**Kick-off: left prosthetic robotic hand**

Our customer supplies forearm sockets to prosthetics workshops. It needs a powered five-finger hand for adults who have lost a hand, with each finger moving on its own. Workshops fit and service it at a bench, without us. Plan for 2,000 a year.

**It fits**
- The forearm socket takes a 47 mm spigot, 15 mm long, held by four radial M3 screws a quarter turn apart. Its outside is 53 mm.
- A four-pole coaxial plug on the socket's axis brings 7.2 V from two lithium cells, and RS-485. Draw at most 43 W.

**Targets**
- At most 200 mm from socket face to middle fingertip, and 90 mm across the knuckles.
- At most 490 g.
- A fingertip presses with 4.4 N, the thumb with 10.8 N.
- A free finger closes within 1.2 s.
- Without current the hand carries 300 N hooked over four bent fingers, and 50 N at the tip of one straight finger or on the thumb.
- The thumb moves under power from the side to face the fingers.
- The wearer sets the wrist with the other hand, at least 150° each way, and it holds in steps of 40° or less.
- A knock that drives a finger shut must not harm its drive.
- Daily wear: sweat, dust, rain splashes. Soft surfaces meet ISO 10993-1.

**Cost**
Aim for 2,000 euros at the works. We are a precision metal and moulding shop. Assembly is by hand, and the tool budget will not buy a separate set of tools for every finger.

The designer's answer:

**What 50 N at a fingertip does to a knuckle**

The held load is far harder than the grip. I bend the middle joint from the knuckle through a pair of links, so each finger needs one motor. A second motor per finger would add about 12 g four times over, and mass is tight.

The price is leverage. On the straight middle finger the end phalanx turns 2.1 times as fast as the first. A load 36 mm beyond the middle joint therefore acts on 40 + 36 × 2.1 = 116 mm. The drive pulls on an arm of 9.5 mm there, so 50 N becomes 50 × 116 / 9.5 = 610 N in the drive. The hook is milder: 75 N halfway along a first phalanx gives about 75 × 20 / 8.6 = 175 N.

**Getting four drives into the palm**

A motor in the finger fails on length. The gearmotor is 34.2 mm long and the index phalanx has 35 mm between its pins, which leaves nothing for a transmission.

A screw drive in the palm, with its motor in line, needs 48.5 mm from knuckle to screw shoulder, 7.9 mm of bearings and 34.2 mm of motor. That is 90.6 mm, and the little finger's knuckle stands only 80.5 mm from the wrist flange's rear face. So I lay the 10 mm motor beside the screw and join them with 11:27 gears at 9.5 mm centres. The drive then ends about 61 mm behind the knuckle.

The motor gives 2 mN m running, through a 4:1 head. With 86% left after the gearing, the screw gets 2 × 4 × 27/11 × 0.86 = 17 N mm. At 35% screw efficiency and 0.7 mm lead the rod pulls 17 × 2π × 0.35 / 0.7 = 53 N. The current limit allows 2.4 times that.

**Holding with the current off**

A ball screw would waste less power, but would need a brake in every finger. A plain M4 screw has a lead angle of 3.6° and holds itself while friction stays above about 0.06. Its nut is the bronze push rod.

A grip pulls the screw onto a thrust ball bearing through the gear and an M2 nut. The M2 tail sees 610 / 2.07 = 295 MPa, against 450 for the cold-worked 304.

**Giving way to a knock**

A rigid link would send a blow on the finger's back straight into the screw. The drive link is therefore two pieces on a fold pin. It stops just short of straight when it pulls, and folds when pushed.

A folding link cannot open the finger, so two torsion springs do, one on the knuckle pin and one on the middle pin. Together they give about 15 N mm at the open knuckle, against an estimated 5 to 11 N mm of finger weight.

**Phalanges that carry their pins**

Drive link and coupling links pull the same way, so the knuckle pin carries about 1,130 N. In double shear that is 1,130 / 2 / 4.7 = 120 MPa. The phalanx wall there is 1.0 mm, or 0.8 mm behind the hole's chamfer, and bears about 290 MPa. Cast aluminium at 185 MPa would yield, so the phalanges are stainless 420.

They are thin shells with walls of about 1 mm, and 8,000 first and 8,000 end phalanges are needed a year. That suits metal injection moulding, with the pin bores reamed afterwards. Index and ring share one size, so three sets of tools serve four fingers. The silicone pads are moulded on and keyed by a rib.

**A thumb with two motions**

Flexion uses the same lead screw, inside the thumb, with a 16:1 head and equal gears. The rod pushes the tip, and two long links to the carrier draw the whole thumb in as the tip bends.

For the swing, a screw and crank would lose 29% of its arm at each end of 90°. A worm and wheel keeps its arm, so a sixth motor lies across the heel of the hand and drives a 1:40 pair. With 50 N across the pad of the fully spread thumb, about 60 mm off the swing axis, the wheel's teeth see 50 × 60 / 12 = 250 N, or 250 / (4 × 0.6 × 0.39) = 267 MPa at the root. Cast bronze would yield, so the wheel needs hard-drawn bar, which isn't specified yet. The worm's lead angle is 4.9°, so it needs friction above about 0.08 to hold.

**Frame, shell and skin**

One A356 frame carries the wrist flange and, for each finger, a bulkhead, a rod guide and a knuckle seat. Milling these spars and ribs from solid would cost too much machine time, so the frame is investment cast and only seats and bores are cut. The shell and thumb body are cast too.

The skin is 1 mm silicone of Shore A 20, with palm, bellows and thumb boot in one. PVC would stretch as well, but its plasticiser is a poor start for ISO 10993-1. The back cover is moulded PC-ABS and comes off for the board.

**A wrist set by hand**

A friction wrist is simplest, but 50 N across the spread thumb, up to 87 mm off the forearm's axis, turns it with 4.35 N m. The wave spring's 40 N gives only about 0.2 N m of drag. So a button lifts a 2 mm pin out of notches 35° apart. At a radius of 20.3 mm the pin takes 214 N, or 71 MPa on 1.5 mm of notch depth.

A tip load of 50 N also bends the wrist with about 9 N m. An acetal bush flange and a friction washer take it on either side of the socket's web. Collar, rotor, socket ring and nut are turned from 6061, which needs no tools of its own.

**Leads**

Each motor has one six-wire lead to the board under the back cover. The thumb's lead is taped to its gearhead, crosses both thumb axes under the bellows, and is then tied to the bracket in the palm. No wires enter the fingers. Four wires run through the hollow wrist, and the bought coaxial socket screws into the rotor.

**Assembly and service**

Bushes, screws, motors and gears go into the frame first, then the thumb module, collar, wrist and board. Each finger is built on its own knuckle mount, its rod is run onto the screw, and two screws hold the mount. Shell, skin and cover follow.

For thumb service the boot rolls back. With four sleeve screws and two yoke pins out, the front runs off its screw in one piece. A finger's rod is freed only from the palm side, under the shell and its bonded skin; how a workshop lifts these off whole has to be worked out.

**Check against the brief**

The model that follows still lacks the changes called for here, among them the lighter pieces, the freer drive link and the stainless fasteners. All must be in before its release.

- Length: met, 181 mm. Knuckle width: met, about 80 mm.
- Mass: missed. I estimate about 560 g against 490 g. Steel phalanges and a metal wrist are the price of the held loads. The phalanges and the thumb's sleeve, tip, push link, carrier and bracket, 122 g in steel, must go to titanium, 44% lighter, and the shell to plastic. That would save 53 + 14 = 67 of the 70 g, so a few grams more must be found elsewhere. Still to be worked out are titanium's wear on the pins, its strength in the yoke and its price, and the stiffness of the shell's 1.25 mm wall, which would be about 30 times softer in PC-ABS.
- Socket and plug: met, with a 47 × 15 mm spigot. Supply: missed. Six motors stalled at 6 V and 1 A take 36 W, but with the board and its losses the rail draws 6 A at 7.2 V, or 43.2 W. The controller must cap the motors' total current.
- Fingertip force: met at the current limit, about 10 N. At running current the open middle finger gives 4.2 N, so a full press relies on the short stall that ends each grip.
- Thumb force: met with the thumb straight, 79 × 14.3 / 88 = 12.8 N running. The bent thumb is to be tested.
- Closing time: not shown. A free finger takes 206 motor turns; on 6 V, at 4.9 mN m per ampere, the motor makes at most 195 a second. That is 1.06 s before friction and run-up, so its loaded speed has to be worked out against the 1.2 s.
- Hook, 300 N: to be tested. The frame's root ribs are the weak spot, at an estimated 142 of 185 MPa.
- Straight finger, 50 N: to be tested. The tail holds by the sum above, and the front mount screw sees about 650 N, or 310 of class 70's 450 MPa. The knuckle pin's 120 MPa is all that soft 304 bears in shear, so it must be of harder wire whose head can still be spun. The thrust bearing's static rating must be confirmed.
- Thumb, 50 N: to be tested. The yoke is its most loaded piece, and the worm's self-locking needs proof under vibration.
- Thumb swing: met, 90° under power. Whether the skin keeps clear of the thumb's gears, rod and pins on the way is to be tested.
- Wrist: met, 175° each way in 35° steps.
- Knock: missed. An open finger should yield about 19°, a half-shut one only about 11°; beyond that the drive takes the blow. The drive link must give way over the whole 78°; the room for that has to be worked out, and may use some of the 19 mm still free in length, though each of them adds to the mass.
- Sweat, dust and splashes: missed. Plated or blackened screws would rust in sweat, and of the bought ones only the sleeve's are specified as stainless. The others and the M2 nuts must be too, in class 70 where they carry finger or thumb loads. No joint is sealed, so dust and splashes are still to be tested. Stainless 420 can pit in sweat too and must at least be passivated. The board's acrylic lacquer against splashes isn't in the model yet, and its plugs and the mode key's switch would stay bare; these need sealed types or a gasket under the cover.
- ISO 10993-1: to be tested on the moulded silicone and the TPU mode button.
- Cost: not costed. Castings, shared phalanges, one lead screw for five drives and bought gearmotors serve it. A priced parts list must come before release.

design.py (build123d, millimetres) builds the pieces and their assembly, and ends with product, the parts list, where each made piece names the folder of its shop programs. Its other words: bodies: what moves as one, the first standing still; joins: how the copies of a body hold; joints: a tree, each at 0 in the pose drawn; stops: copies that meet at the end of a range; loops: pins that close a linkage; couples: gears, screws, belts and cables; followers: pushed along until they touch; springs: their two ends; order: each copy with the way it comes from, and how far; show: about six seconds of the product at work; stands: false if it is held, hung or bolted down; mounted: what a wall, door or bench holds; slings: cloth or cord fast to two bodies; bends: pressed aside as the other moves; carries: the load of its use; yearly: how many are made in a year; spec: the ratings, loads, sizes and flows of such a product; drives: what moves each axis; tools: tool points with their payload; harnesses: wires and cables with their ends, holds and runs, cut to length; tolerances: datums, sizes and fits that matter, by piece. Part 1 of 3:

FILE: design.py
"""Five-finger bionic left hand: six motors, eleven digit joints and a passive wrist.

Hand frame: X from the skin's edge at the wrist to the fingertips, Y toward the thumb, Z out of the palm.
Digit frames: x along the digit, z toward its pad, y along its pins.
"""
import math
from bisect import bisect
from collections import namedtuple
from functools import cache
from itertools import accumulate

from build123d import *


CUT, KEEP = Mode.SUBTRACT, Mode.INTERSECT
PLAN, SIDE, END = Plane.XY, Plane.XZ, Plane.YZ
PITCH = {1.6: 0.35, 2: 0.4, 2.5: 0.45, 3: 0.5, 4: 0.7, 6: 0.75, 11: 0.75, 16: 1}
HAND = Location(Plane((0, 0, 167.9), x_dir=(0, 0, -1), z_dir=(0, -1, 0)))

# Fingers: knuckle, fan angle, first and end phalanx
Finger = namedtuple("Finger", "x y z fan first end")
FINGERS = {
    "index": Finger(86, 28, -2, 3.5, 35, 38.5),
    "middle": Finger(88, 10, -6, 0, 40, 41.5),
    "ring": Finger(85, -9, -6, -4.5, 35, 38.5),
    "little": Finger(80.5, -27.5, -4, -6.5, 32, 27),
}
OPEN_TILT, KNUCKLE_RANGE = 8, 78  # an open finger leans toward the palm
PIN, PIVOT, PLAY, PRESS = 2, 2.5, 0.05, 0.01  # link pins, joint pins, running clearance, interference
TIGHT = PIN - PRESS
PIVOT_GRIP, PIVOT_HEAD, HEAD_HIGH = 12.8, 3.8, 0.6
CRANK = (8.5, 8)  # drive pin, on the first phalanx
ANCHOR = (4.4, -2.4)  # fixed end of the coupling links, on the knuckle mount
HORN = (2.4, 3.8)  # their other end, on the end phalanx
LINK_THICK, LINK_GAP, LINK_EYE, LINK_WAIST = 1, 3.2, 2.1, 1.3
MOUNT_HALF, MOUNT_SOLE, MOUNT_HEEL, MOUNT_SCREWS = 5.25, -5.5, -8, (-5.7, -0.5)
EAR_IN, EAR_HALF, END_BASE, ROOT_THICK, PAD_LAP, CORE_WALL = 3.5, 4.55, 4.8, 1.8, 1.6, 0.9
KNEE, KNEE_SET, KNEE_STOP, KNEE_FOLD, TONGUE_HALF, BLADE_HALF, BLOCK_HALF = 5.3, 0.5, 0.6, 75, 1.9, 1, 2.6
# Torsion springs of square wire: wire, coil radius, turns, pitch, legs, lean of the rear leg, preload, and the arbor's diameter and length
Coil = namedtuple("Coil", "wire radius turns pitch legs lean preload arbor")
RETURN_SPRING = Coil(0.45, 2.03, 13, 0.48, (7, 4.4), 14, 95, (3.45, 6.8))
KNUCKLE_SPRING = Coil(0.5, 2.45, 8.2, 0.54, (6, 11), 5, 55, (4.2, 5.2))
LEG_RADIUS, LEG_BEND, LEG_SKEW = 2.3, 88, 15  # the knuckle spring's front leg arches over the link spacer and in between the links

# Linear drives, along a digit's x
ROD_Z, ROD_D, ROD_PIN, ROD_LONG, ROD_NOSE, ROD_THREAD, FORK_WIDE, FORK_ROOT = 10, 7, -8, 24.5, 2.3, 8, 4, -3.7
SHOULDER, SCREW_D, SCREW_LONG, JOURNAL, SQUARE, SCREW_FLATS, TAIL = -48.5, 4, 22.5, 3, 2.3, 2.25, 2.1
SCREW_COLLAR, SCREW_COLLAR_D, COLLAR_POCKET, RUN_OUT = 1.2, 5.2, 6.5, 0.8
BUSH_D, BUSH_LONG, BUSH_FLANGE, WEB, THRUST_D, THUMB_THRUST_D, THRUST_WIDE, END_FLOAT = 4.5, 2.4, 0.5, 2.5, 8, 6, 3.5, 0.15
MODULE, GEAR_WIDE, TOOTH_WIDE, HUB_D, BACKLASH = 0.5, 3, 2.7, 4.3, 0.05
PINION_TEETH, GEAR_TEETH, TOOTH_SHIFT, THUMB_TEETH = 11, 27, 0.4, 19
CENTRES = MODULE * (PINION_TEETH + GEAR_TEETH) / 2
BEARING_FLOOR = SCREW_COLLAR + END_FLOAT + BUSH_FLANGE
STACK = BEARING_FLOOR + WEB + THRUST_WIDE  # collar and journal
MOTOR_D, MOTOR_CAN, ENCODER, LEAD_EXIT, ONE_STAGE, TWO_STAGES = 10, 23, 1.5, 20, 9.7, 12.8
NOSE_D, NOSE_LONG, NOSE_FLAT, GRUB = 5.5, 3.2, 2.45, (1.6, 3)  # a set screw on the nose's flat holds each gearmotor at its angle
GRUB_TOP = NOSE_FLAT + GRUB[1]
GUIDE, BUFFER_D, BUFFER_LONG, BUFFER_RIB, ROD_GROOVE = (-30, -27), 8.6, 3.8, 1.3, 5.7

# Thumb
SWING_Y, SWING_Z, SWING_RANGE = 20, 19, 90
THUMB_AT, THUMB_SPREAD, THUMB_RANGE = (31, 38.7, 22.5), 35.5, (-8, 42)
THUMB_PIVOT, THUMB_ANCHOR = (0, -1.5), (-1, 4.6)
TIP_PIVOT, TIP_HORN, TIP_CRANK = (41, 5.5), (-1.1, -4.4), (0.5, -10.7)  # the last two from the first
THUMB_SHOULDER, THUMB_ROD_Z, THUMB_ROD_PIN = -1.5, -5.7, 26.3
THUMB_HALF, THUMB_LINK_Y, THUMB_GRIP = 5, 5.15, 12.5
YOKE_IN, YOKE_OUT, YOKE_PAD, YOKE_EYE, YOKE_ARM, YOKE_LEAN = 6.3, 7.8, THUMB_LINK_Y + 4, 3.1, 12.3, 7
TRUNNION, TRUNNION_BOSS, TRUNNION_SEAT = 5.8, 3.5, 4  # face and radius of the thumb body's bosses, and the bore for their bushes
# Pins that are screwed into the yoke: the plain tip's diameter and its end's y, the thread, and the head's diameter
ScrewPin = namedtuple("ScrewPin", "d end thread pitch head")
TRUNNION_PIN, YOKE_PIN, PIN_HEAD_HIGH, PIN_RELIEF, PIN_KEY = ScrewPin(JOURNAL - PLAY, 4.1, 4, 0.5, 5.6), ScrewPin(PIN, THUMB_LINK_Y, 3, 0.5, 4.4), 1.2, 1, 1.5
SLEEVE_SCREWS, SLEEVE_SCREW_Z = (11, 24), -2.7  # the rear pair lies under the boot
SLEEVE_LAND, SLEEVE_SEAT, SLEEVE_FACE, BOOT_END = 7, 8.3, 37.6, 20.5
WORM_X, WORM_MODULE, WORM_PITCH_D, WORM_HALF, WHEEL_TEETH, WHEEL_WIDE = 14, 0.6, 7, 3, 40, 4
WORM_D, WORM_Z = WORM_PITCH_D + 2 * WORM_MODULE, -(WORM_MODULE * WHEEL_TEETH + WORM_PITCH_D) / 2
WORM_WALLS, SWING_LUGS, SWING_MOTOR_FACE = (-3.7, 7.7), (11.4, 21.1), -8.5  # faces of the bracket
SWING_MOTOR_END = SWING_Y + SWING_MOTOR_FACE - TWO_STAGES - MOTOR_CAN - ENCODER
SWING_STOP = 6  # from the swing axis to the carrier's flat, and to both faces of the post on which it lands
SHAFT_D, WHEEL_PIN = 3, (-6.5, -3.8)
BRACKET_SCREWS = ((7, 15.5), (17, 1))

COLLAR_D, COLLAR_HIGH, COLLAR_BORE, COLLAR_WEB, COLLAR_BEVEL, SPIGOT_D, SPIGOT_HIGH = 53, 13, 45, 2, 4, 47, 15
PILOT_D, WIRE_BORE, STEM_D, STEM_THREAD, STEM_END, WRIST_BUSH_D = 26, 11, 18.5, 16, -23, 20.5
WRIST_CIRCLE, WRIST_ANGLES, RADIAL_ANGLES, RADIAL_X, RADIAL_SEAT = 17, (25, 115, 205, 295), (45, 135, 225, 315), -8.2, 23.6
ROTOR_SOLE, SOCKET_TOP, SOCKET_WEB, SOCKET_HOLES_X, WRIST_RANGE = -12.5, -13.3, -16.3, -23.5, 175
LOCK_WIDE, LOCK_TOP, LOCK_ROOT, LOCK_TRACK, LOCK_TRAVEL, LOCK_STEP, LOCK_GROOVE, LOCK_NOTCH, LOCK_DEEP = 10, -8, 12, 18, 2.3, 35, 2.7, 2.2, 1.8
LOCK_SPRING_X, LOCK_SPRING, LOCK_SPRING_D, LOCK_WIRE = -10.3, (9.5, 17.5), 3, 0.4

# Palm. Rows: x, y0, y1, z0, z1, widest line, fullness above and below it, hollow, rise toward the thumb
PALM = (
    (-1, -23.5, 23.5, -23.5, 23.5, 0, 2, 2, 0, 0),
    (3, -24.8, 26.4, -23.5, 23.7, 0, 2.1, 2.1, 0, 0),
    (9, -29, 32.6, -23.3, 24, -1.5, 2.7, 2.3, 0, 0),
    (16, -32.5, 36, -23.2, 24, -5, 3.3, 2.6, 0, 0),
    (28, -36, 38.5, -23.2, 23, -7.5, 4, 3, 1, 0),
    (45, -38.3, 40, -23.2, 19.5, -8, 4.7, 3.4, 2.5, 0.5),
    (58, -39.3, 41, -22.8, 17, -7, 5.2, 3.7, 4, 1.2),
    (70, -39.4, 41.2, -21.8, 15.3, -3, 5.4, 4.2, 4.5, 1.4),
    (82, -39, 40.8, -20, 14.5, -2, 5.4, 4.4, 4.5, 1.4),
    (90, -37.5, 39.6, -17.3, 14, -2, 5.4, 4.4, 4.5, 1.4),
    (97, -34.5, 37, -13.6, 13, -2, 5.4, 4.4, 4.5, 1.4),
)
SKIN, INSIDE = 1, 2.25  # depth of the shell's outer and inner face under the skin's surface
STRETCH, BOOT_GRIP = 0.03, 0.4  # the skin is drawn this far into the shell, and its boot into the sleeve
SKIN_EDGE, RIB_FIRST, RIB_PITCH, RIB_RADIUS, RIB_CROWN, RIB_BOW = 67.3, 21.3, 4.7, 0.9, 18, 0.002
RIB_ENDS, SEAM_LINE = (-12, -7, -3, 1, 6, 10, 14, 23, 39.6, 39.6), ((38, 27.5), (68, 31))
WALL_X, WALL_Z, WALL_CROWN, WALL_BOW, WALL_LEAN, WALL_THICK, ROD_SLOT, SLOT_RISE = 75, 4, 10, 0.005, 0.3, 1.4, 8.8, 1
TAB_TOP, TAB_SOLE, TAB_SCREWS = -3, -4.5, ((71.3, -33.8), (79.5, 0.7), (77.2, 34.8))
COVER_REAR, COVER_SCREW, COVER_POST, TAIL_SCREW_X, KNUCKLE_RIM = 11, (87, 0.5), -8, 5, 1.8
BUTTON_AT, BUTTON_SIZE, BUTTON_SEAT, BEZEL, BEZEL_DEEP = (67.5, 1), (19, 13), -19, 1.2, 0.3
FLANGE_D, FLANGE_THICK, PLATE_TOP, PLATE_SOLE, POST_TOP = 41.4, 4, -12.3, -13.8, -2.2
SHELL_SCREWS = ((61, -33.3), (62, 34.4))
BOARD_Z, BOARD_THICK, BOARD_SCREWS = -14.8, 1, ((25, -12.6), (39.2, 27.2), (48.5, 1.7), (60, 1.5))
BOARD_REAR, BOARD_FRONT, BOARD_SIDES, SWITCH_HIGH = 15, 52, (-28, 30), 1.6
PLUGS = {"index": 24.6, "middle": 10.6, "ring": -7.6, "little": -22.6, "thumb": 12, "swing": -8}  # Y on the board's edges
WIRE_PADS = (17, 2)

SLEEVE = (
    (15, -8.5, 8.5, -11.3, 10.9, 0, 3.8, 3.2, 0, 0),
    (26, -8.5, 8.5, -11.3, 10.9, 0, 3.8, 3.2, 0, 0),
    (34, -8.3, 8.3, -10.5, 10.5, 0, 3.8, 3.2, 0, 0),
    (38.5, -8.3, 8.3, -10.6, 10.1, 0, 3.8, 3.4, 0, 0),
)
TIP = (
    (3, -7.6, 7.6, -13.6, 3.8, -6.5, 2.6, 3, 0, 0),
    (10, -7.7, 7.7, -12.7, 3.3, -7, 2.4, 2.8, 0, 0),
    (18, -7.5, 7.5, -12.7, 1.9, -7.3, 2.2, 2.6, 0, 0),
    (27.5, -7.5, 7.5, -13.5, 0.5, -7.5, 2.2, 2.4, 0, 0),
)
TIP_DOME, TIP_PAD, PAD_ARCH, STUD = 13, 4.4, 8, 0.7
BOOT = (
    (-20, -4.5, 4.5, -11.5, -3, -7, 2, 2, 0, 0),
    (-16, -11, 11, -13.2, 8, -3, 2.2, 2.2, 0, 0),
    (-9, -14.5, 14.5, -14, 15, 0, 2.3, 2.3, 0, 0),
    (-2, -13.8, 13.8, -13.4, 16.8, 1, 2.4, 2.4, 0, 0),
    (7, -11.5, 11.5, -12.5, 15, 1, 2.8, 2.6, 0, 0),
    (14, -10.2, 10.2, -13, 12.8, 0, 3.6, 3.1, 0, 0),
    (BOOT_END, -9.5, 9.5, -12.3, 11.9, 0, 3.8, 3.2, 0, 0),
)
# Bellows folds: centre, radius, half thickness, yaw toward the fingers, lift toward the palm side
FOLDS = (((18.8, 21.2, 18.6), 19.9, 9.5, 10, 60), ((20.3, 26.2, 20.5), 18.9, 9.5, 14, 46), ((23.5, 30.2, 22.4), 17, 8.5, 20, 18))
# The outer fold lies shut between two deep creases, and pays out as the thumb swings in: its plane, radius, half thickness, and the creases' width, end and roots
PLEAT, PLEAT_RADIUS, PLEAT_HALF, CREASE, CREASE_END, CREASE_ROOTS = Plane(Pos(31, 24.5, 9.8) * Rot(-15, 0, 0)), 21.5, 1.7, 1.3, 16, (11.6, 10.3)
SLOPE, SLOPE_ROOT = Plane(Pos(0, 30, 17.5) * Rot(-45, 0, 0)), ((44, -5), (34, 12))  # the palm's corner falls away under the boot, which is free back to this line
HEM_SPAN, HEM_GAP, HEM_SQUEEZE, HEM_BEAD, RAIL_THICK, RAIL_HIGH = (23, 56.5), 1, 0.15, 3, 1.5, 8  # the skin's edge on the thumb side


# ---------------------------------------------------------------- places

def knuckle(f):
    return Pos(f.x, f.y, f.z) * Rot(0, 0, f.fan)


def pin_at(point, y=0):
    return Pos(point[0], y, point[1])


def turned(point, degrees):
    c, s = math.cos(math.radians(degrees)), math.sin(math.radians(degrees))
    return point[0] * c - point[1] * s, point[0] * s + point[1] * c


def plus(a, b):
    return a[0] + b[0], a[1] + b[1]


def toward(a, b):
    """A link's place: its origin on pin a, its x toward pin b."""
    return pin_at(a) * Rot(0, -math.degrees(math.atan2(b[1] - a[1], b[0] - a[0])), 0)


def horn_pin(first):
    return turned(plus((first, 0), HORN), OPEN_TILT)


def spot(place, *point):
    return tuple((place * Pos(*point)).position)


def way(place, *direction):
    return tuple((place * Pos(*direction)).position - place.position)


ALONG, ACROSS, FLIP = Location(END), Location(SIDE), Rot(180, 0, 0)  # a piece's z along x, along -y, along -z
SWING = Pos(0, SWING_Y, SWING_Z)
THUMB = Pos(*THUMB_AT) * Rot(0, 0, THUMB_SPREAD) * Rot(90, 0, 0)
WRIST_SCREWS = [turned((WRIST_CIRCLE, 0), a) for a in WRIST_ANGLES]
DRIVE_PINS = ((ROD_PIN, ROD_Z), turned(CRANK, OPEN_TILT))
DRIVE_LINK = math.dist(*DRIVE_PINS)
PUSH_PINS = ((THUMB_ROD_PIN, THUMB_ROD_Z), plus(TIP_PIVOT, TIP_CRANK))
THUMB_LINK_PINS = (THUMB_ANCHOR, plus(TIP_PIVOT, TIP_HORN))


# ---------------------------------------------------------------- features

def outline(corners):
    """A face inside corners (x, y) and arcs (centre x, y, radius), anticlockwise; a negative radius is hollow."""
    rounds = [(Vector(c[0], c[1]), c[2] if len(c) > 2 else 0) for c in corners]
    pairs = list(zip(rounds, rounds[1:] + rounds[:1]))
    normals = [math.atan2((b - a).Y, (b - a).X) - math.acos((r - s) / (b - a).length) for (a, r), (b, s) in pairs]
    out, edges = lambda t: Vector(math.cos(t), math.sin(t)), []
    for k, ((a, r), (b, s)) in enumerate(pairs):
        before, after = normals[k - 1], normals[k]
        if r:
            sweep_by = (after - before) % math.tau - math.tau * (r < 0)
            edges.append(Edge.make_three_point_arc(a + out(before) * r, a + out(before + sweep_by / 2) * r, a + out(after) * r))
        edges.append(Edge.make_line(a + out(after) * r, b + out(after) * s))
    return Face(Wire(edges))


def oblong(x0, x1, y0, y1, r=0):
    return [(x0 + r, y0 + r, r), (x1 - r, y0 + r, r), (x1 - r, y1 - r, r), (x0 + r, y1 - r, r)]


def pad(plane, corners, low, high, mode=Mode.ADD, draft=0):
    """Extrudes an outline, or one circle (x, y, radius), between two levels of a plane."""
    with BuildSketch(plane.offset(low)) as sketch:
        if len(corners) == 1:
            with Locations(corners[0][:2]):
                Circle(corners[0][2])
        else:
            add(outline(corners))
    extrude(sketch.sketch, high - low, dir=plane.z_dir, taper=draft, mode=mode)


def cheeks(corners, inner, outer, mode=Mode.ADD):
    """The same side outline on both sides of a digit."""
    pad(SIDE, corners, inner, outer, mode)
    pad(SIDE, corners, -outer, -inner, mode)


def spin(profile, plane=PLAN, mode=Mode.ADD):
    """Revolves a profile of (diameter, z) about the plane's normal."""
    with BuildSketch(Plane(plane.origin, plane.x_dir, -plane.y_dir)) as sketch:
        with BuildLine():
            Polyline([(d / 2, z) for d, z, *_ in profile], close=True)
        make_face()
    revolve(sketch.sketch, Axis(plane.origin, plane.z_dir), mode=mode)


Bore = namedtuple("Bore", "at along d depth reamed thread sink pitch", defaults=(False, 0, 0, 0))


def reamed(at, along, d, depth):
    return Bore(at, along, d, depth, reamed=True, sink=d + 0.4)


def pin_hole(point, half, d):
    return reamed((point[0], half, point[1]), (0, -1, 0), d, 2 * half + 0.6)


def grub_hole(at, along, to_axis):
    """A set screw's hole into a motor's seat, opened out where it is deeper than the screw."""
    d, deep = GRUB[0], to_axis - GRUB_TOP
    thread = Bore(tuple(Vector(at) + Vector(along) * deep), along, d, GRUB_TOP - 0.5, thread=GRUB_TOP - 1.5)
    return [Bore(at, along, d + 0.4, deep - 0.3), thread] if deep > 1 else [thread]


def drill(bores):
    """Drilled, reamed, tapped and countersunk holes, each with the drill's point."""
    for b in bores:
        core = b.d - (b.pitch or PITCH[b.d]) if b.thread else b.d
        mouth = [(b.sink, 0), (b.d, (b.sink - b.d) / 2)] if b.sink else [(b.d, 0)]
        step = [(b.d, b.thread), (core, b.thread)] if b.thread else []
        spin([(0, 0), *mouth, *step, (core, b.depth), (0, b.depth + 0.3 * core)], Plane(b.at, z_dir=b.along), CUT)


def teeth(count, shift=0, module=MODULE):
    """Involute teeth of 20 degrees, the first on +x."""
    pitch = module * count / 2
    base, root, tip = pitch * math.cos(math.radians(20)), pitch + (shift - 1.25) * module, pitch + (shift + 1) * module
    involute = lambda r: math.tan(math.acos(min(base / r, 1))) - math.acos(min(base / r, 1))
    thick = module * (math.pi / 2 + 2 * shift * math.tan(math.radians(20))) - BACKLASH
    half = lambda r: math.degrees(thick / (2 * pitch) + involute(pitch) - involute(r))
    point = lambda k, side, r: turned((r, 0), 360 * k / count + side * half(r))
    start, edges = max(base, root), []
    for k in range(count):
        for side in (-1, 1):
            edges.append(Edge.make_three_point_arc(*(point(k, side, r) for r in (start, (start + tip) / 2, tip))))
            if start > root:
                edges.append(Edge.make_line(point(k, side, root), point(k, side, start)))
        edges += [Edge.make_line(point(k, -1, tip), point(k, 1, tip)), Edge.make_line(point(k, 1, root), point(k + 1, -1, root))]
    return Face(Wire(edges))


# ---------------------------------------------------------------- sculpted bodies

def row_at(rows, x, wall=0, dome=0):
    """The section at x, on curves through the rows that never overshoot; wall lies under the surface, dome rounds the far end."""
    rates = [[(v - u) / (b[0] - a[0]) for u, v in zip(a, b)] for a, b in zip(rows, rows[1:])]
    slopes = [rates[0], *([2 * p * q / (p + q) if p * q > 0 else 0 for p, q in zip(a, b)] for a, b in zip(rates, rates[1:])), rates[-1]]
    k = min(max(bisect([r[0] for r in rows], x) - 1, 0), len(rows) - 2)
    h = rows[k + 1][0] - rows[k][0]
    t = (x - rows[k][0]) / h
    row = [(1 + 2 * t) * (1 - t) ** 2 * a + t * (1 - t) ** 2 * h * p + t * t * (3 - 2 * t) * b + t * t * (t - 1) * h * q
           for a, b, p, q in zip(rows[k], rows[k + 1], slopes[k], slopes[k + 1])]
    into = max(x - rows[-1][0] + dome, 0) / (dome - wall) if dome else 0
    for i, centre in zip((1, 2, 3, 4), (0, 0, row[5], row[5])):
        row[i] += wall * math.hypot(1, slopes[k][i] * (1 - t) + slopes[k + 1][i] * t) * (1 if i % 2 else -1)
        row[i] = centre + (row[i] - centre) * math.sqrt(1 - into * into)
    return row


def arc_points(row, side, count):
    """Evenly spaced points over the upper (1) or lower (-1) half of a section, from +y to -y; the flanks lean in by 1.5 degrees."""
    x, y0, y1, z0, z1, mid, above, below, hollow, rise = row
    high, power = (z1 - mid, above) if side > 0 else (z0 - mid, below)
    fine = []
    for k in range(241):
        c, s = math.cos(k * math.pi / 240), abs(math.sin(k * math.pi / 240))
        u, v = (w / (abs(c) ** power + s ** power) ** (1 / power) for w in (c, s))
        wave = (rise * u - hollow * (1 - u * u) ** 2) * (side > 0)
        fine.append((x, (y0 + y1) / 2 + u * ((y1 - y0) / 2 - 0.026 * abs(high) * v), mid + (high + wave) * v))
    run = [0, *accumulate(map(math.dist, fine, fine[1:]))]
    spots = [(min(bisect(run, s := run[-1] * k / count), 240) - 1, s) for k in range(count + 1)]
    return [Vector(*(a + (b - a) * (s - run[i]) / (run[i + 1] - run[i]) for a, b in zip(fine[i], fine[i + 1]))) for i, s in spots]


@cache
def body(rows, wall=0, dome=0, start=None, end=None):
    """A smooth solid along x through the rows."""
    start, end = rows[0][0] if start is None else start, rows[-1][0] - dome if end is None else end
    count, around = max(round((end - start) / 3), 7), 20 if rows is PALM else 12
    stations = [start + (end - start) * k / count for k in range(count + 1)]
    stations += [end + (dome - wall) * math.sin(math.radians(a)) for a in range(14, 85, 14) if dome]
    wires = []
    for x in stations:
        halves = []
        for side in (1, -1):
            points = arc_points(row_at(rows, x, wall, dome), side, around)
            ends = [Vector(0, -0.026, s * side) * (points[1] - points[0]).length for s in (1, -1)]
            halves.append(Edge.make_spline(points, ends, parameters=list(range(around + 1)), scale=False))
        wires.append(Wire(halves))
    return Solid.make_loft(wires)


@cache
def behind(rows, lap, reach=90):
    """All that lies more than lap behind the widest line."""
    x0, x1 = rows[0][0], rows[-1][0]
    line = [(x, row_at(rows, x)[5] - lap) for x in (x0 + (x1 - x0) * k / 32 for k in range(33))]
    with BuildPart() as region:
        with BuildSketch(SIDE):
            with BuildLine():
                Spline(line)
                Polyline(line[-1], (x1 + reach, line[-1][1]), (x1 + reach, -reach), (x0 - reach, -reach), (x0 - reach, line[0][1]), line[0])
            make_face()
        extrude(amount=reach, both=True)
    return region.part


@cache
def ahead(x, crown, bow, lean=0):
    """All that lies beyond an arch across the hand, which leans back toward the palm side."""
    low, reach = -50, 70
    x += lean * (WALL_Z - low)
    ends = [(x - bow * reach ** 2, crown + side * reach) for side in (-1, 1)]
    with BuildPart() as region:
        with BuildSketch(PLAN.offset(low)):
            with BuildLine():
                Bezier(ends[0], (x + bow * reach ** 2, crown), ends[1])
                Polyline(ends[1], (200, ends[1][1]), (200, ends[0][1]), ends[0])
            make_face()
        extrude(amount=115, dir=Vector(-lean, 0, 1).normalized())
    return region.part


def past_wall(offset=0):
    return ahead(WALL_X + offset, WALL_CROWN, WALL_BOW, WALL_LEAN)


def past_skin():
    return ahead(SKIN_EDGE, RIB_CROWN, RIB_BOW)


def palm(wall=0):
    return body(PALM, wall, start=-0.4 - wall / 4, end=96.2 + wall / 4)


def trim_at_wrist(x=0.2):
    pad(END, oblong(-60, 60, -60, 60), -10, x, CUT)


# ---------------------------------------------------------------- skin, shell and cover

SEAM = 0.5  # shell and cover meet this far behind the widest line


@cache
def cover_field():
    """Where the back cover lies bare."""
    with BuildPart() as field:
        pad(PLAN, [(COVER_REAR + 16, -20, 16), (45, -50), (120, -50), (120, 50), (45, 50), (COVER_REAR + 16, 22, 16)], -26, 10, draft=-1)
    return field.part


def rib(k):
    """A bead that starts on the little finger's edge of the hand and runs across the palm; its ends sink into the skin."""
    x, fine = RIB_FIRST + k * RIB_PITCH, 48
    start = arc_points(row_at(PALM, x), 1, fine)
    first, rings = next(i for i, p in enumerate(start) if p.Y < RIB_ENDS[k]) - 1, []
    for i in range(first, fine - 2):
        before, p, after = arc_points(row_at(PALM, x - RIB_BOW * (start[i].Y - RIB_CROWN) ** 2), 1, fine)[i - 1:i + 2]
        inward = Vector(1, 0, 0).cross(after - before).normalized()
        rings.append(Wire.make_circle(RIB_RADIUS, Plane(p + inward * (1.15 if i in (first, fine - 3) else 0), inward, after - before)))
    return Solid.make_loft(rings)


def parting_seam():
    """The fine line that the mould leaves from the thumb's root to the rim."""
    stations = [SEAM_LINE[0][0] + (SEAM_LINE[1][0] - SEAM_LINE[0][0]) * k / 6 for k in range(7)]
    across = [SEAM_LINE[0][1] + (SEAM_LINE[1][1] - SEAM_LINE[0][1]) * k / 6 for k in range(7)]
    points = [min(arc_points(row_at(PALM, x), 1, 1000), key=lambda p: abs(p.Y - y)) for x, y in zip(stations, across)]
    return Solid.make_loft([Wire.make_circle(0.25, Plane(p, (0, 0, -1), (1, 0, 0))) for p in points])


def fold(k, wall=0):
    """One fold of the bellows: a lens with a round crest."""
    centre, radius, half, yaw, lift = FOLDS[k]
    flat, up = turned((1, 0), lift)
    normal = Vector(*turned((0, flat), -yaw), up)
    inward = normal.cross(Vector(*turned((1, 0), -yaw), 0))
    half -= wall
    with BuildPart() as lens:
        with BuildSketch(Plane(centre, inward, inward.cross(normal))):
            add(outline([(0, -half), (6, 4 - half, 4), (radius - 1.6, 0, 1.6 - wall), (6, half - 4, 4), (0, half)]))
        revolve(axis=Axis(centre, normal))
    return lens.part


def boot_inside(wall):
    return body(BOOT, wall, start=BOOT[1][0], end=SLEEVE[0][0] + 0.2)


def boot_seam():
    """The mould's line along the boot's pad side."""
    return Solid.make_loft([Wire.make_circle(0.25, Plane((x, 0, row_at(BOOT, x)[4]), (0, 0, -1), (1, 0, 0))) for x in range(1, 20, 3)])


def palm_slope(wall=0):
    pad(Plane(Location(SLOPE) * ACROSS), [(32, -wall), (45, 20, 20 + wall), (66 + wall, 14), (32, 14)], -20, 0, CUT)


def outer_fold(wall=0):
    """Frees the boot from the palm's corner, and lays the fold between them."""
    (x0, y0), (x1, y1) = SLOPE_ROOT
    pad(SLOPE, [(x0 - 1.2 * wall, y0), (47, y0), (47, 16), (x1 - 1.2 * wall, 16), (x1 - 1.2 * wall, y1)], -wall, CREASE + wall, CUT)
    half, slot = PLEAT_HALF - wall, PLEAT_HALF + CREASE + wall
    for root, levels in zip(CREASE_ROOTS, ((-slot, 0), (0, slot))):
        pad(PLEAT, oblong(-27, CREASE_END + wall, root - wall, 28, 5 + wall), *levels, CUT)
    with BuildSketch(Plane(Location(PLEAT) * ACROSS)) as crest:
        add(outline([(0, -half), (PLEAT_RADIUS - PLEAT_HALF, 0, half), (0, half)]))
    revolve(crest.sketch, Axis(PLEAT.origin, PLEAT.z_dir))


def along_flank(corners, x0, x1):
    """A strip along the seam on the thumb side; its corners are (depth under the skin's surface, height over the seam)."""
    stations = [x0 + (x1 - x0) * k / 8 for k in range(9)]
    return Solid.make_loft([Wire.make_polygon([(x, row_at(PALM, x, deep)[2] - 0.026 * high, row_at(PALM, x)[5] - SEAM + high) for deep, high in corners]) for x in stations])


def hem():
    """It hooks under the frame's rail, and the back cover's rim clamps it there"""
    inner, top = SKIN + RAIL_THICK, HEM_GAP + HEM_SQUEEZE
    return along_flank([(0.5, -0.5), (inner + 1.2, -0.5), (inner + 1.2, HEM_BEAD), (inner, HEM_BEAD), (inner, top), (0.5, top)], *HEM_SPAN)


@cache
def skin_outside():
    with BuildPart() as boot:
        add(body(BOOT))
        fillet(boot.faces().sort_by(Axis.X)[-1].edges(), 0.8)
        add(boot_seam())
    with BuildPart() as glove:
        add(palm())
        trim_at_wrist()
        palm_slope()
        add(THUMB * boot.part)
        for k in range(len(FOLDS)):
            add(fold(k))
        outer_fold()
        add([rib(k) for k in range(len(RIB_ENDS))])
        add(parting_seam())
    return glove.part


@cache
def skin_inside():
    with BuildPart() as room:
        add(palm(SKIN + STRETCH))
        palm_slope(SKIN)
        for k in range(len(FOLDS)):
            add(fold(k, SKIN))
        add(THUMB * boot_inside(SKIN))
        add(THUMB * body(SLEEVE, BOOT_GRIP))
        outer_fold(SKIN)
        add(hem(), mode=CUT)
    return room.part


@cache
def skin_openings():
    with BuildPart() as bare:
        add(cover_field())
        add(behind(PALM, SEAM), mode=KEEP)
        add(past_skin())
    return bare.part


def make_palm_skin():
    """Half glove of Shore A 20 silicone: ribbed palm, cuff, bellows and thumb boot in one.
    With its outer fold paid out, the flank stretches 20% in a pinch and 30% at full swing, and pulls on its hem with about 5 N."""
    with BuildPart() as skin:
        add(skin_outside())
        add(skin_inside(), mode=CUT)
        add(skin_openings(), mode=CUT)
    return skin.part


BAY = tuple((x, -37.2, 39, -22, 13.7, -7, 6.4, 7, 4.5, 1.4) for x in (60, 110))
ROD_SLOTS = [(x, [(y - ROD_SLOT / 2, TAB_SOLE - 0.5), (y + ROD_SLOT / 2, TAB_SOLE - 0.5), (y, z + SLOT_RISE, ROD_SLOT / 2)])
             for x, y, z in (spot(knuckle(f), -13.5, 0, ROD_Z) for f in FINGERS.values())]
THUMB_NOTCH = [(-5, 12), (19, 18, 13), (38, 18), (39, 28), (49, 29.5), (57, 35), (57, 60), (-5, 60)]  # the skin gives way here to the flexed thumb


@cache
def shell_casting():
    with BuildPart() as rebate:  # the skin lies flush with the rim
        pad(PLAN, oblong(-5, 80, -50, 50), -30, 40)
        add([past_skin(), palm(SKIN)], mode=CUT)
    with BuildPart() as room:
        add(palm(INSIDE))
        add(past_wall(-WALL_THICK), mode=CUT)
    with BuildPart() as bay:  # open in front of the wall, under a lip and between two cheeks
        add(past_wall(1))
        for front, sides in ((88, (-60, 0)), (82, (0, 60))):
            pad(SIDE, [(50, -30), (front, -30), (front, -6), (front - 12, -6, 10.5), (front - 24, 11.5), (50, 11.5)], *sides, CUT)
        add(body(BAY))
        add(past_wall(), mode=KEEP)
    with BuildPart() as tabs:
        pad(PLAN, [(66, -36.6), (77.5, -36.6), (80, -18), (84, -5), (84, 6), (85, 19), (83, 37.2), (66, 37.2)], TAB_SOLE, TAB_TOP)
        for f in FINGERS.values():
            pad(Plane(knuckle(f)), [(-10, -4.6), (-8, -4.8), (-4.8, -7.2), (9, -9), (9, 9), (-4.8, 7.2), (-8, 4.8), (-10, 4.6)], -9, 9, CUT)
        add(past_wall(-0.5), mode=KEEP)
    with BuildPart() as apron:  # the front wall runs on down to the tabs
        pad(PLAN, oblong(60, 85, -36.6, 37.2), TAB_SOLE, 0)
        add(past_wall(-WALL_THICK), mode=KEEP)
        add(past_wall(), mode=CUT)
    with BuildPart() as posts:
        for x, y in SHELL_SCREWS:
            pad(PLAN, [(x, y, 2.2)], POST_TOP, 20)
            pad(PLAN, oblong(x - 1, x + 1, *sorted((y, 1.3 * y))), POST_TOP, 20)
        add(palm(1.7), mode=KEEP)
    with BuildPart() as slots:  # open below, so that the shell drops over the rods, and up to the lip, so that the drive links have room to fold
        for x, slot in ROD_SLOTS:
            pad(END, slot, x - 5, x + 7)
        add(body(BAY, 0.1), mode=KEEP)
    with BuildPart() as shell:
        add(palm())
        for region in (rebate.part, room.part, behind(PALM, SEAM), bay.part):
            add(region, mode=CUT)
        trim_at_wrist()
        pad(PLAN, THUMB_NOTCH, -20, 40, CUT)
        for feature in (apron, tabs, posts):
            add(feature.part)
        pad(END, [(0, 0, FLANGE_D / 2 + 0.1)], -1, FLANGE_THICK, CUT)
        add(slots.part, mode=CUT)
        pad(PLAN, oblong(WORM_X - MOTOR_D / 2 - 0.3, WORM_X, SWING_MOTOR_END - 0.3, -20, 0.8), -10, SWING_Z + WORM_Z + 3, CUT)  # room for the swing motor
    return shell.part


SHELL_BORES = [*(Bore((x, y, POST_TOP), (0, 0, 1), 2, 6.4, thread=5.3) for x, y in SHELL_SCREWS),
               *(Bore((x, y, TAB_TOP), (0, 0, -1), 1.9, 2) for x, y in TAB_SCREWS)]


def make_palm_shell():
    with BuildPart() as shell:
        add(shell_casting())
        drill(SHELL_BORES)
    return shell.part


TAIL_SEAT = -20.3  # the cover's tail lies on the frame here


@cache
def cover_outside():
    with BuildPart() as rebate:  # the skin's cuff covers the tail
        pad(PLAN, oblong(-5, 44, -45, 45), -30, 5)
        add([cover_field(), palm(SKIN)], mode=CUT)
    with BuildPart() as bezel:  # a sunk ring round the button
        with BuildSketch(Plane((*BUTTON_AT, BUTTON_SEAT))):
            Ellipse(BUTTON_SIZE[0] / 2 + BEZEL, BUTTON_SIZE[1] / 2 + BEZEL)
        extrude(amount=-6)
        add(palm(BEZEL_DEEP), mode=CUT)
    with BuildPart() as back:
        add(palm())
        add([rebate.part, bezel.part], mode=CUT)
        for f in FINGERS.values():  # a low ridge behind each knuckle
            a, b = (min(arc_points(row_at(PALM, f.x + dx, 2.4), -1, 400), key=lambda p: abs(p.Y - f.y)) for dx in (-9, -2))
            with BuildSketch(Plane(a, b - a, (b - a).cross(Vector(0, 0, 1)))):
                SlotCenterPoint(((b - a).length / 2, 0), (0, 0), 6)
                split(bisect_by=Plane.XZ, keep=Keep.BOTTOM)
            revolve(axis=Axis(a, b - a))
    return back.part


@cache
def cover_inside():
    with BuildPart() as room:
        add(palm(INSIDE))
        spin([(0, -18), (4.8, -18), (4.4, COVER_POST), (0, COVER_POST)], Plane((*COVER_SCREW, 0)), CUT)
        spin([(0, -22), (7.2, -22), (7, TAIL_SEAT), (0, TAIL_SEAT)], Plane((TAIL_SCREW_X, 0, 0)), CUT)
        with BuildSketch(Plane((*BUTTON_AT, BUTTON_SEAT))) as land:  # flat for the button's flange
            Ellipse(BUTTON_SIZE[0] / 2 + 1.5, BUTTON_SIZE[1] / 2 + 1.5)
        extrude(land.sketch, -3, mode=CUT)
        extrude(land.sketch, 2)
    return room.part


def cover_edge(back=0):
    """The back's outline from behind, with a scallop over each knuckle; back moves it toward the wrist."""
    i, m, r, l = FINGERS.values()
    front = [(84, -45), (l.x + 1, l.y - 2, 8), (93.4, -19.5, -4), (r.x + 2, r.y, 6), (96.5, 0, -4), (m.x + 1.5, m.y, 6), (97, 19.3, -4), (i.x, i.y + 1, 8), (88, 45)]
    return [(0.7, -45), *((x - back, *rest) for x, *rest in front), (0.7, 45)]


def cover_windows(mode=CUT):
    with BuildSketch(Plane((*BUTTON_AT, BUTTON_SEAT + 0.5))) as oval:
        Ellipse(BUTTON_SIZE[0] / 2, BUTTON_SIZE[1] / 2)
    extrude(oval.sketch, -6, mode=mode)
    spin([(0, 0.5), (2.3, 0.5), (2.3, -0.9), (4.6, -2.05), (4.7, -4), (0, -4)], Plane((TAIL_SCREW_X, 0, TAIL_SEAT)), mode)


def make_back_cover():
    with BuildPart() as cover:
        add(cover_outside())
        add(cover_inside(), mode=CUT)
        add(behind(PALM, SEAM), mode=KEEP)
        pad(PLAN, cover_edge(KNUCKLE_RIM + 0.5), -25, 5, KEEP, -0.6)
        cover_windows()
        spin([(0, 0), (1.8, 0), (1.7, -7.8), (0, -7.8)], Plane((*COVER_SCREW, COVER_POST)), CUT)
    return cover.part


def make_mode_button():
    """Soft key: its flange is bonded to the cover, and its crown flexes onto the switch."""
    a, b = BUTTON_SIZE[0] / 2 - 0.1, BUTTON_SIZE[1] / 2 - 0.1
    with BuildPart() as button:
        with BuildSketch():
            Ellipse(a, b)
        extrude(amount=-5)
        add(Pos(-BUTTON_AT[0], -BUTTON_AT[1], -BUTTON_SEAT - 0.3) * palm(), mode=KEEP)
        with BuildSketch():
            Ellipse(a + 1, b + 1)
        extrude(amount=0.7)
        with BuildSketch(PLAN.offset(0.7)):
            Ellipse(a - 1.5, b - 1.5)
        extrude(amount=-2.3, mode=CUT)
        pad(PLAN, [(0, 0, 1.5)], -2, BOARD_Z - BOARD_THICK - SWITCH_HIGH - 0.5 - BUTTON_SEAT)
    return button.part


# ---------------------------------------------------------------- fingers

def first_rows(length):
    return ((-4, -6.8, 6.8, -5.3, 12, 0.5, 3, 3.5, 0, 0), (8, -6.7, 6.7, -5.4, 11.4, 0.5, 3, 3.5, 0, 0),
            (length / 2, -6.3, 6.3, -5.4, 9.9, 0.5, 2.8, 3.3, 0, 0), (length - 9, -6.6, 6.6, -5.3, 8.2, 0.5, 2.7, 3.3, 0, 0),
            (length + 4, -6.1, 6.1, -4.7, 7, 0.5, 3, 3.5, 0, 0))


@cache
def first_core(length):
    """The room inside a first phalanx; it narrows all the way from the knuckle."""
    rows = ((-6, -5.35, 5.35, -4.5, 11.1, 0.5, 3.4, 4, 0, 0), (8, -5.3, 5.3, -4.5, 10.4, 0.5, 3.2, 4, 0, 0),
            (length / 2, -5.3, 5.3, -4.5, 9, 0.5, 2.8, 3.5, 0, 0), (length - 9, -5.3, 5.3, -4.4, 7.3, 0.5, 2.7, 3.5, 0, 0),
            (length - 4, -4.6, 4.6, -4.2, 6.6, 0.5, 2.7, 3.5, 0, 0), (length + 5, -4.5, 4.5, -4, 6, 0.5, 2.7, 3.5, 0, 0))
    with BuildPart() as core:
        add(body(rows))
        pad(END, oblong(-EAR_HALF - 0.15, EAR_HALF + 0.15, -3.2, 3.4), -5.5, length + 4.5)
        pad(END, oblong(-MOUNT_HALF - 0.15, MOUNT_HALF + 0.15, -7, 4.2), -7, 3.8)
        pad(PLAN, oblong(-7, 15.5, -3.5, 3.5, 1.2), 5, 15)  # notch for the drive link
        pad(PLAN, oblong(-7, 12.5, -4.3, 4.3, 1), -8, -2)  # notch for the knuckle mount
        cheeks([(*CRANK, 1.8), (length + 6, CRANK[1] - 2.1), (length + 6, CRANK[1] + 1.8)], BLOCK_HALF + 0.2, 7, CUT)  # lands that carry the drive pin
    return core.part


@cache
def first_blank(length):
    half = PIVOT_GRIP / 2
    with BuildPart() as phalanx:
        add(body(first_rows(length)))
        pad(SIDE, [(0, 0, 3.4), (3.9, -3.3), (4.8, -7), (length - 4.4, -7), (length - 3.6, -2.8), (length, 0, 2.9), (length - 6.2, 2.9),
                   (length - 7, 4), (length - 19, 14), (8, 14), (4.2, 5)], -8, 8, KEEP)
        for x in (0, length):  # flat seats under the pin heads
            cheeks([(x, 0, 2.3)], 5, half)
            cheeks([(x, 0, 2.5)], half, 8, CUT)
        cheeks([(*CRANK, 1.7), (CRANK[0] + 7, CRANK[1] - 1.6, 0.5)], 5.3, 8, CUT)  # teardrop round the drive pin
        add(first_core(length), mode=CUT)
    return phalanx.part


def first_bores(length):
    return [pin_hole((0, 0), PIVOT_GRIP / 2, PIVOT), pin_hole((length, 0), PIVOT_GRIP / 2, PIVOT), pin_hole(CRANK, 5.3, TIGHT)]


def make_first_phalanx(length):
    with BuildPart() as phalanx:
        add(first_blank(length))
        drill(first_bores(length))
    return phalanx.part


END_DOME, PAD_BEVEL = 6, [(END_BASE - 1, 5.3), (END_BASE + 3, 8.1), (END_BASE - 1, 8.1)]


def end_rows(length):
    """The last joint is a fixed bend."""
    lift, tip = length / 8, 3.6 + length / 20
    return ((END_BASE, -6.8, 6.8, -4.9, 7.2, 0.6, 2.4, 2.8, 0, 0), (8.5, -6.4, 6.4, -5.1, 6.6, 0.5, 2.3, 2.8, 0, 0),
            (0.56 * length, -tip - 0.5, tip + 0.5, -4.8, 5.9, 0.6, 2.3, 2.6, 0, 0), (length - END_DOME, -tip, tip, lift - 6, lift + 3.8, lift - 1.4, 2.2, 2.4, 0, 0),
            (length, 0.2 - tip, tip - 0.2, lift - 3.4, lift + 4.8, lift + 0.6, 2.1, 2.2, 0, 0))


def end_root(length, mode=Mode.ADD):
    """The block behind the ears, and the rib that stiffens the nail and carries the pad"""
    pad(END, oblong(-EAR_HALF, EAR_HALF, -3.2, 2.7), END_BASE, END_BASE + ROOT_THICK, mode)
    pad(SIDE, [(END_BASE, -4.5), (0.5 * length, -4.5), (0.5 * length, -1), (9, 0.5), (END_BASE + ROOT_THICK, HORN[1] + 2), (END_BASE, HORN[1] + 2)], -0.6, 0.6, mode)
    pad(END, oblong(0.1 - LINK_GAP / 2, LINK_GAP / 2 - 0.1, 0, HORN[1] + 2), END_BASE, END_BASE + ROOT_THICK, mode)


def under_nail(rows, dome):
    return body(rows, CORE_WALL, dome, start=rows[0][0] + ROOT_THICK)


def nail(rows, dome):
    """The bare metal back of an end phalanx."""
    add(body(rows, dome=dome))
    add(under_nail(rows, dome), mode=CUT)
    add(behind(rows, PAD_LAP), mode=KEEP)


def flesh(rows, dome):
    """The soft rest of it."""
    add(body(rows, dome=dome))
    add(behind(rows, PAD_LAP), mode=CUT)
    add(under_nail(rows, dome))


@cache
def end_blank(length):
    seat = -RETURN_SPRING.radius - RETURN_SPRING.wire / 2
    with BuildPart() as phalanx:
        nail(end_rows(length), END_DOME)
        end_root(length)
        cheeks([(0, 0, 2.7), (END_BASE, -2.7), (END_BASE, 2)], EAR_IN, EAR_HALF)
        pad(SIDE, [(*HORN, 2), (END_BASE, HORN[1] - 2.6), (END_BASE, HORN[1] + 2)], 0.1 - LINK_GAP / 2, LINK_GAP / 2 - 0.1)
        pad(SIDE, oblong(2.6, END_BASE, -3.2, seat), -EAR_HALF, EAR_HALF)  # ledge for the spring's leg
    return phalanx.part


END_BORES = [pin_hole((0, 0), EAR_HALF, PIVOT), pin_hole(HORN, LINK_GAP / 2 - 0.1, TIGHT)]


def make_end_phalanx(length):
    with BuildPart() as phalanx:
        add(end_blank(length))
        drill(END_BORES)
    return phalanx.part


def make_finger_pad(length):
    with BuildPart() as soft:
        flesh(end_rows(length), END_DOME)
        end_root(length, CUT)
        pad(SIDE, PAD_BEVEL, -8, 8, CUT)
    return soft.part


@cache
def mount_blank():
    inner = LINK_GAP / 2 + LINK_THICK + 0.1
    with BuildPart() as mount:
        pad(SIDE, [(MOUNT_HEEL, MOUNT_SOLE), (1.6, MOUNT_SOLE), (1.6, -3.2), (MOUNT_HEEL, -3.2)], -4.1, 4.1)
        cheeks([(MOUNT_HEEL, MOUNT_SOLE), (1.6, MOUNT_SOLE), (*ANCHOR, 2.3), (0, 0, 3.2), (MOUNT_HEEL + 1, 0, 1)], inner, 4.1)
        cheeks([(0, 0, 2.8)], 4.1, MOUNT_HALF)
    return mount.part


MOUNT_BORES = [pin_hole((0, 0), MOUNT_HALF, PIVOT), pin_hole(ANCHOR, 4.1, TIGHT),
               *(Bore((x, 0, MOUNT_SOLE), (0, 0, 1), 2, 4, thread=3.2) for x in MOUNT_SCREWS)]


def make_knuckle_mount():
    with BuildPart() as mount:
        add(mount_blank())
        drill(MOUNT_BORES)
    return mount.part


def link_outline(length):
    """Two eyes on a slim shank, which bows round the spring of each joint."""
    near, far, dip, bow = 4.5, length - 3.8, 0.25, 1
    return [(0, 0, LINK_EYE), (near, -dip - LINK_WAIST - 4, -4), (far, bow - LINK_WAIST - 2.6, -2.6), (length, 0, LINK_EYE),
            (far, bow + LINK_WAIST - 2, 2), (3.15, LINK_WAIST - dip + 2.8, -2.8)]


def link_bores(length):
    return [Bore((x, 0, LINK_THICK), (0, 0, -1), PIN + PLAY, 2, reamed=True) for x in (0, length)]


def make_link(length):
    with BuildPart() as link:
        pad(PLAN, link_outline(length), 0, LINK_THICK)
        drill(link_bores(length))
    return link.part


def coupling_length(first):
    return math.dist(ANCHOR, horn_pin(first))


def make_coupling_link(first):
    return make_link(coupling_length(first))


SPACER = (PIN + 0.1, 4, LINK_GAP - 0.1)


def make_link_spacer():
    return make_ring(*SPACER)

@cache
def tongue_blank():
    """Rear half of the drive link. Its tip stops on the block just short of straight, so the link pulls; under a knock it folds until the block lies flat on its heel."""
    folded = KNEE_FOLD + math.degrees(math.atan2(KNEE_SET, DRIVE_LINK - KNEE))
    heel = [plus((KNEE, KNEE_SET), turned((along, -LINK_EYE), -folded)) for along in (2.4, 0.9)]
    with BuildPart() as tongue:
        pad(SIDE, [(0, 0, 2), *heel, (2.8, 0), (2.8, 2)], -TONGUE_HALF, TONGUE_HALF)
        pad(SIDE, [(2.8, -2), (KNEE, KNEE_SET, 2), (2.8, 2)], -BLADE_HALF, BLADE_HALF)
        pad(SIDE, [(KNEE, KNEE_STOP), (KNEE + 3.5, KNEE_STOP), (KNEE + 2.7, 1.2, 0.8), (KNEE + 0.3, KNEE_SET + 1.9)], -BLADE_HALF, BLADE_HALF)
    return tongue.part


TONGUE_BORES = [pin_hole((0, 0), TONGUE_HALF, TIGHT), pin_hole((KNEE, KNEE_SET), BLADE_HALF, PIN + PLAY)]


def make_link_tongue():
    with BuildPart() as tongue:
        add(tongue_blank())
        drill(TONGUE_BORES)
    return tongue.part


@cache
def block_blank():
    with BuildPart() as block:
        pad(SIDE, [(KNEE, KNEE_SET, LINK_EYE), (DRIVE_LINK, 0, LINK_EYE), (DRIVE_LINK + 2.2, 2.2, 1)], -BLOCK_HALF, BLOCK_HALF)
        chamfer(block.faces().filter_by(Axis.Y).edges(), 0.3)
        pad(SIDE, [(0, -4), (KNEE + 2.3, -4), (KNEE + 2.3, KNEE_STOP), (KNEE + 4.4, KNEE_STOP), (KNEE + 6.4, 4), (0, 4)], -BLADE_HALF - 0.15, BLADE_HALF + 0.15, CUT)
        pad(PLAN, [(x, 0, BLADE_HALF + 0.15) for x in (KNEE, KNEE + 5)], KNEE_STOP, 4, CUT)  # the slot's round end
    return block.part


BLOCK_BORES = [pin_hole((KNEE, KNEE_SET), BLOCK_HALF, TIGHT), pin_hole((DRIVE_LINK, 0), BLOCK_HALF, PIN + PLAY)]


def make_link_block():
    with BuildPart() as block:
        add(block_blank())
        drill(BLOCK_BORES)
    return block.part


def pin_head(d, grip):
    """Half a pivot pin, from its middle outward; the head is hollow."""
    head, top = PIVOT_HEAD + d - PIVOT, grip / 2 + HEAD_HIGH
    return [(d - PLAY, grip / 2), (head, grip / 2), (head, grip / 2 + HEAD_HIGH / 2), (head - 0.6, top), (d - 0.5, top), (d - 1, top - 0.4), (0, top - 0.4)]


def make_pivot_pin(d=PIVOT, grip=PIVOT_GRIP):
    """Headed pin; its second head is spun over after fitting."""
    with BuildPart() as pin:
        spin([(across, -z) for across, z in reversed(pin_head(d, grip))] + pin_head(d, grip))
    return pin.part


def coil_sweep(s):
    return 360 * s.turns - s.lean


def coil_wide(s):
    return s.pitch * coil_sweep(s) / 360


def leg_plane(s, skew=0):
    """Where the wire leaves the coil: x along it, y toward the coil's middle."""
    return Plane(Rot(0, 0, 360 * s.turns) * Pos(0, -s.radius, coil_wide(s)) * Rot(skew, 0, 0))


def wound(s):
    """Coil and rear leg."""
    half = s.wire / 2
    spin(oblong(2 * s.radius - s.wire, 2 * s.radius + s.wire, -half, coil_wide(s) + half))
    pad(Plane(Rot(0, 0, s.lean)), oblong(-s.legs[0], 0, -s.radius - half, half - s.radius), -half, half)


# Two springs open each finger, and both wind up as it shuts: 15 N mm at the open knuckle, against 5 to 11 N mm of weight.
# In a fist their inner edges bear 900 MPa, half the strength of the drawn wire.
def make_return_spring():
    """On the middle pin: 6.5 N mm open, 12.5 in a fist."""
    s = RETURN_SPRING
    with BuildPart() as spring:
        wound(s)
        pad(leg_plane(s), oblong(0, s.legs[1], -s.wire / 2, s.wire / 2), -s.wire / 2, s.wire / 2)
    return spring.part


def arched_leg(along=0, out=0, angle=LEG_BEND):
    return plus((0, -LEG_RADIUS), turned((along, LEG_RADIUS + out), -angle))


def make_knuckle_spring():
    """On the knuckle pin, from the mount's sole to the phalanx's floor: 7.3 N mm open, 17.6 in a fist"""
    s, half = KNUCKLE_SPRING, KNUCKLE_SPRING.wire / 2
    with BuildPart() as spring:
        wound(s)
        with BuildSketch(leg_plane(s, LEG_SKEW)):
            with BuildLine():
                for out in (-half, half):
                    ThreePointArc([arched_leg(0, out, angle) for angle in (0, LEG_BEND / 2, LEG_BEND)])
                Polyline(arched_leg(0, half), arched_leg(s.legs[1], half), arched_leg(s.legs[1], -half), arched_leg(0, -half))
                Line((0, -half), (0, half))
            make_face()
        extrude(amount=half, both=True)
    return spring.part


def make_spring_arbor(s):
    """It keeps the coil centred on its pin"""
    return make_ring(PIVOT, *s.arbor)


# ---------------------------------------------------------------- thumb

EAR_END, BEAD, SLEEVE_BROW = SLEEVE_SCREWS[0] - 2.5, (14, 15.2, 0.7), 5


@cache
def sleeve_core():
    rows = ((7, -7.5, 7.5, -10.45, 9.9, 0, 4, 3.2, 0, 0), (26, -7.5, 7.5, -10.45, 9.9, 0, 4, 3.2, 0, 0),
            (34, -7.4, 7.4, -9.6, 9.6, 0, 4, 3.2, 0, 0), (40, -7.3, 7.3, -9.5, 9.1, 0, 4, 3.2, 0, 0))
    land = [(6, 9), (6, SLEEVE_LAND + 1), (EAR_END + 1, SLEEVE_LAND), (41, SLEEVE_LAND), (41, 9)]
    with BuildPart() as core:
        add(body(rows))
        for corners in (land, [(x, -y) for x, y in reversed(land)]):  # lands with a lead-in, for the body's wings
            pad(PLAN.offset(SLEEVE_SCREW_Z), corners, -2.5, 2.5, CUT)
        pad(END, oblong(-9, 9, SLEEVE_BROW, 12), 36.3, 41, CUT)
    return core.part


@cache
def sleeve_blank():
    with BuildPart() as sleeve:
        add(body(SLEEVE))
        add(body(SLEEVE, -BEAD[2], start=BEAD[0], end=BEAD[1]))  # the boot's stretched cuff catches on this bead
        cheeks([(SLEEVE_SCREWS[0], SLEEVE_SCREW_Z, 2.4), (BEAD[0] + 0.5, SLEEVE_SCREW_Z - 2.4), (BEAD[0] + 0.5, SLEEVE_SCREW_Z + 2.4)], SLEEVE_LAND - 0.5, SLEEVE_SEAT + 0.1)
        add(sleeve_core(), mode=CUT)
        pad(END, oblong(-6.4, 6.4, 0, 8.2, 1), SLEEVE_FACE, 41, CUT)
        pad(SIDE, [(SLEEVE_FACE, -12), (41, -12), (41, 3.5), (38.6, 3.5), (SLEEVE_FACE, 0)], -9, 9, CUT)  # the mouth steps back from the tip's crank
        pad(SIDE, [(36.3, TIP_PIVOT[1] - 2.8), (*TIP_PIVOT, 2.8), (36.3, 9.7)], -TONGUE_HALF, TONGUE_HALF)
        cheeks([(*THUMB_LINK_PINS[1], 1.9)], YOKE_IN, 10, CUT)  # way in for the coupling links' pin
        add(sleeve_seam(), mode=CUT)
    return sleeve.part


def sleeve_seam():
    """A fine groove along the pad side."""
    with BuildPart() as seam:
        with BuildSketch(SIDE.offset(-2.4)):
            with BuildLine():
                floor = Spline([(x, row_at(SLEEVE, x)[4] - 0.2) for x in range(18, 40, 3)])
                Polyline(floor @ 1, (39, 30), (18, 30), floor @ 0)
            make_face()
        extrude(amount=0.2, both=True)
    return seam.part


@cache
def pad_field():
    """All that lies ahead of the thumb pad's rear edge, which arches over each flank."""
    with BuildPart() as field:
        pad(SIDE, [(TIP_PAD, 10), (TIP_PAD + PAD_ARCH, -1.5, PAD_ARCH), (40, -30), (40, 10)], -12, 12)
        pad(END, oblong(-4, 4, -20, 10), TIP_PAD, 40)
    return field.part


@cache
def tip_blank():
    base = TIP[0][0]
    with BuildPart() as seat:
        pad(END, oblong(-12, 12, -20, 10), 0, 40)
        add(behind(TIP, PAD_LAP), mode=CUT)
        add(under_nail(TIP, TIP_DOME))
        add(pad_field(), mode=KEEP)
    with BuildPart() as flanks:  # they run on over the hinge, and the pin heads lie in pockets
        add(body(TIP, 0.05, start=-1.3, end=base + 0.5))
        pad(SIDE, oblong(-2, TIP_PAD, TIP_CRANK[1] + 0.3, -1), -9, 9, KEEP)
        pad(SIDE, oblong(-2, TIP_PAD, -20, 0), 0.5 - THUMB_HALF, THUMB_HALF - 0.5, CUT)
        pad(SIDE, [(0, 0, 2.4), (*TIP_HORN, 2.4)], -9, 9, CUT)
        pad(SIDE, [(*TIP_CRANK, 1.8), (-3, TIP_CRANK[1], 2.8)], -9, 9, CUT)
    with BuildPart() as tip:
        add(body(TIP, dome=TIP_DOME))
        add(seat.part, mode=CUT)
        tip_rib()
        cheeks([(0, 0, 2.8), (*TIP_HORN, 2.1), (*TIP_CRANK, 2.1), (base, -12.2), (base, 1.8)], FORK_WIDE / 2 + 0.05, THUMB_HALF)
        cheeks([(0, 0, 1.8), (base, 0), (base, 1.2)], THUMB_HALF, THUMB_GRIP / 2)
        cheeks([(*TIP_CRANK, 1.9), (base, -11.4), (base, TIP_CRANK[1] + 1.9)], THUMB_HALF, THUMB_GRIP / 2)
        add(flanks.part)
    return tip.part


def tip_rib(mode=Mode.ADD):
    """The rib that carries the pad"""
    pad(SIDE, [(TIP_PAD - 0.5, -12.8), (17, -12.1), (17, -9), (TIP_PAD - 0.5, -3)], -0.6, 0.6, mode)


def studs():
    for k, x in enumerate(range(9, 26, 2)):
        row = arc_points(row_at(TIP, x, 0.3, TIP_DOME), 1, 22 if x < 22 else 14)
        middle = len(row) // 2
        yield from (Plane(row[i], Vector(1, 0, 0).cross(row[i + 1] - row[i - 1]), row[i + 1] - row[i - 1])
                    for i in range(len(row)) if (i + k) % 2 and abs(i - middle) <= (4 if k == 0 or x > 22 else 6))


def make_thumb_pad():
    with BuildPart() as soft:
        flesh(TIP, TIP_DOME)
        add(pad_field(), mode=KEEP)
        tip_rib(CUT)
        with Locations(*studs()):
            Sphere(STUD)
    return soft.part


SLEEVE_BORES = [pin_hole(TIP_PIVOT, TONGUE_HALF, PIN),
                *(Bore((x, s * (SLEEVE_SEAT + 0.2), SLEEVE_SCREW_Z), (0, -s, 0), 1.8, 2, sink=3.4) for x in SLEEVE_SCREWS for s in (1, -1))]
TIP_BORES = [pin_hole((0, 0), THUMB_GRIP / 2, PIN), pin_hole(TIP_HORN, THUMB_HALF, PIN), pin_hole(TIP_CRANK, THUMB_GRIP / 2, PIN)]


def make_thumb_sleeve():
    with BuildPart() as sleeve:
        add(sleeve_blank())
        drill(SLEEVE_BORES)
    return sleeve.part


def make_thumb_tip():
    with BuildPart() as tip:
        add(tip_blank())
        drill(TIP_BORES)
    return tip.part


def make_thumb_pin():
    return make_pivot_pin(PIN, THUMB_GRIP)


def make_thumb_link():
    return make_link(math.dist(*THUMB_LINK_PINS))


PUSH_LINK = math.dist(*PUSH_PINS)
PUSH_BORES = [pin_hole((0, 0), TONGUE_HALF, TIGHT), pin_hole((PUSH_LINK, 0), TONGUE_HALF, PIN)]


@cache
def push_blank():
    with BuildPart() as link:
        pad(SIDE, [(0, 0, 1.9), (PUSH_LINK, 0, 1.9)], -TONGUE_HALF, TONGUE_HALF)
    return link.part


def make_thumb_push_link():
    with BuildPart() as link:
        add(push_blank())
        drill(PUSH_BORES)
    return link.part
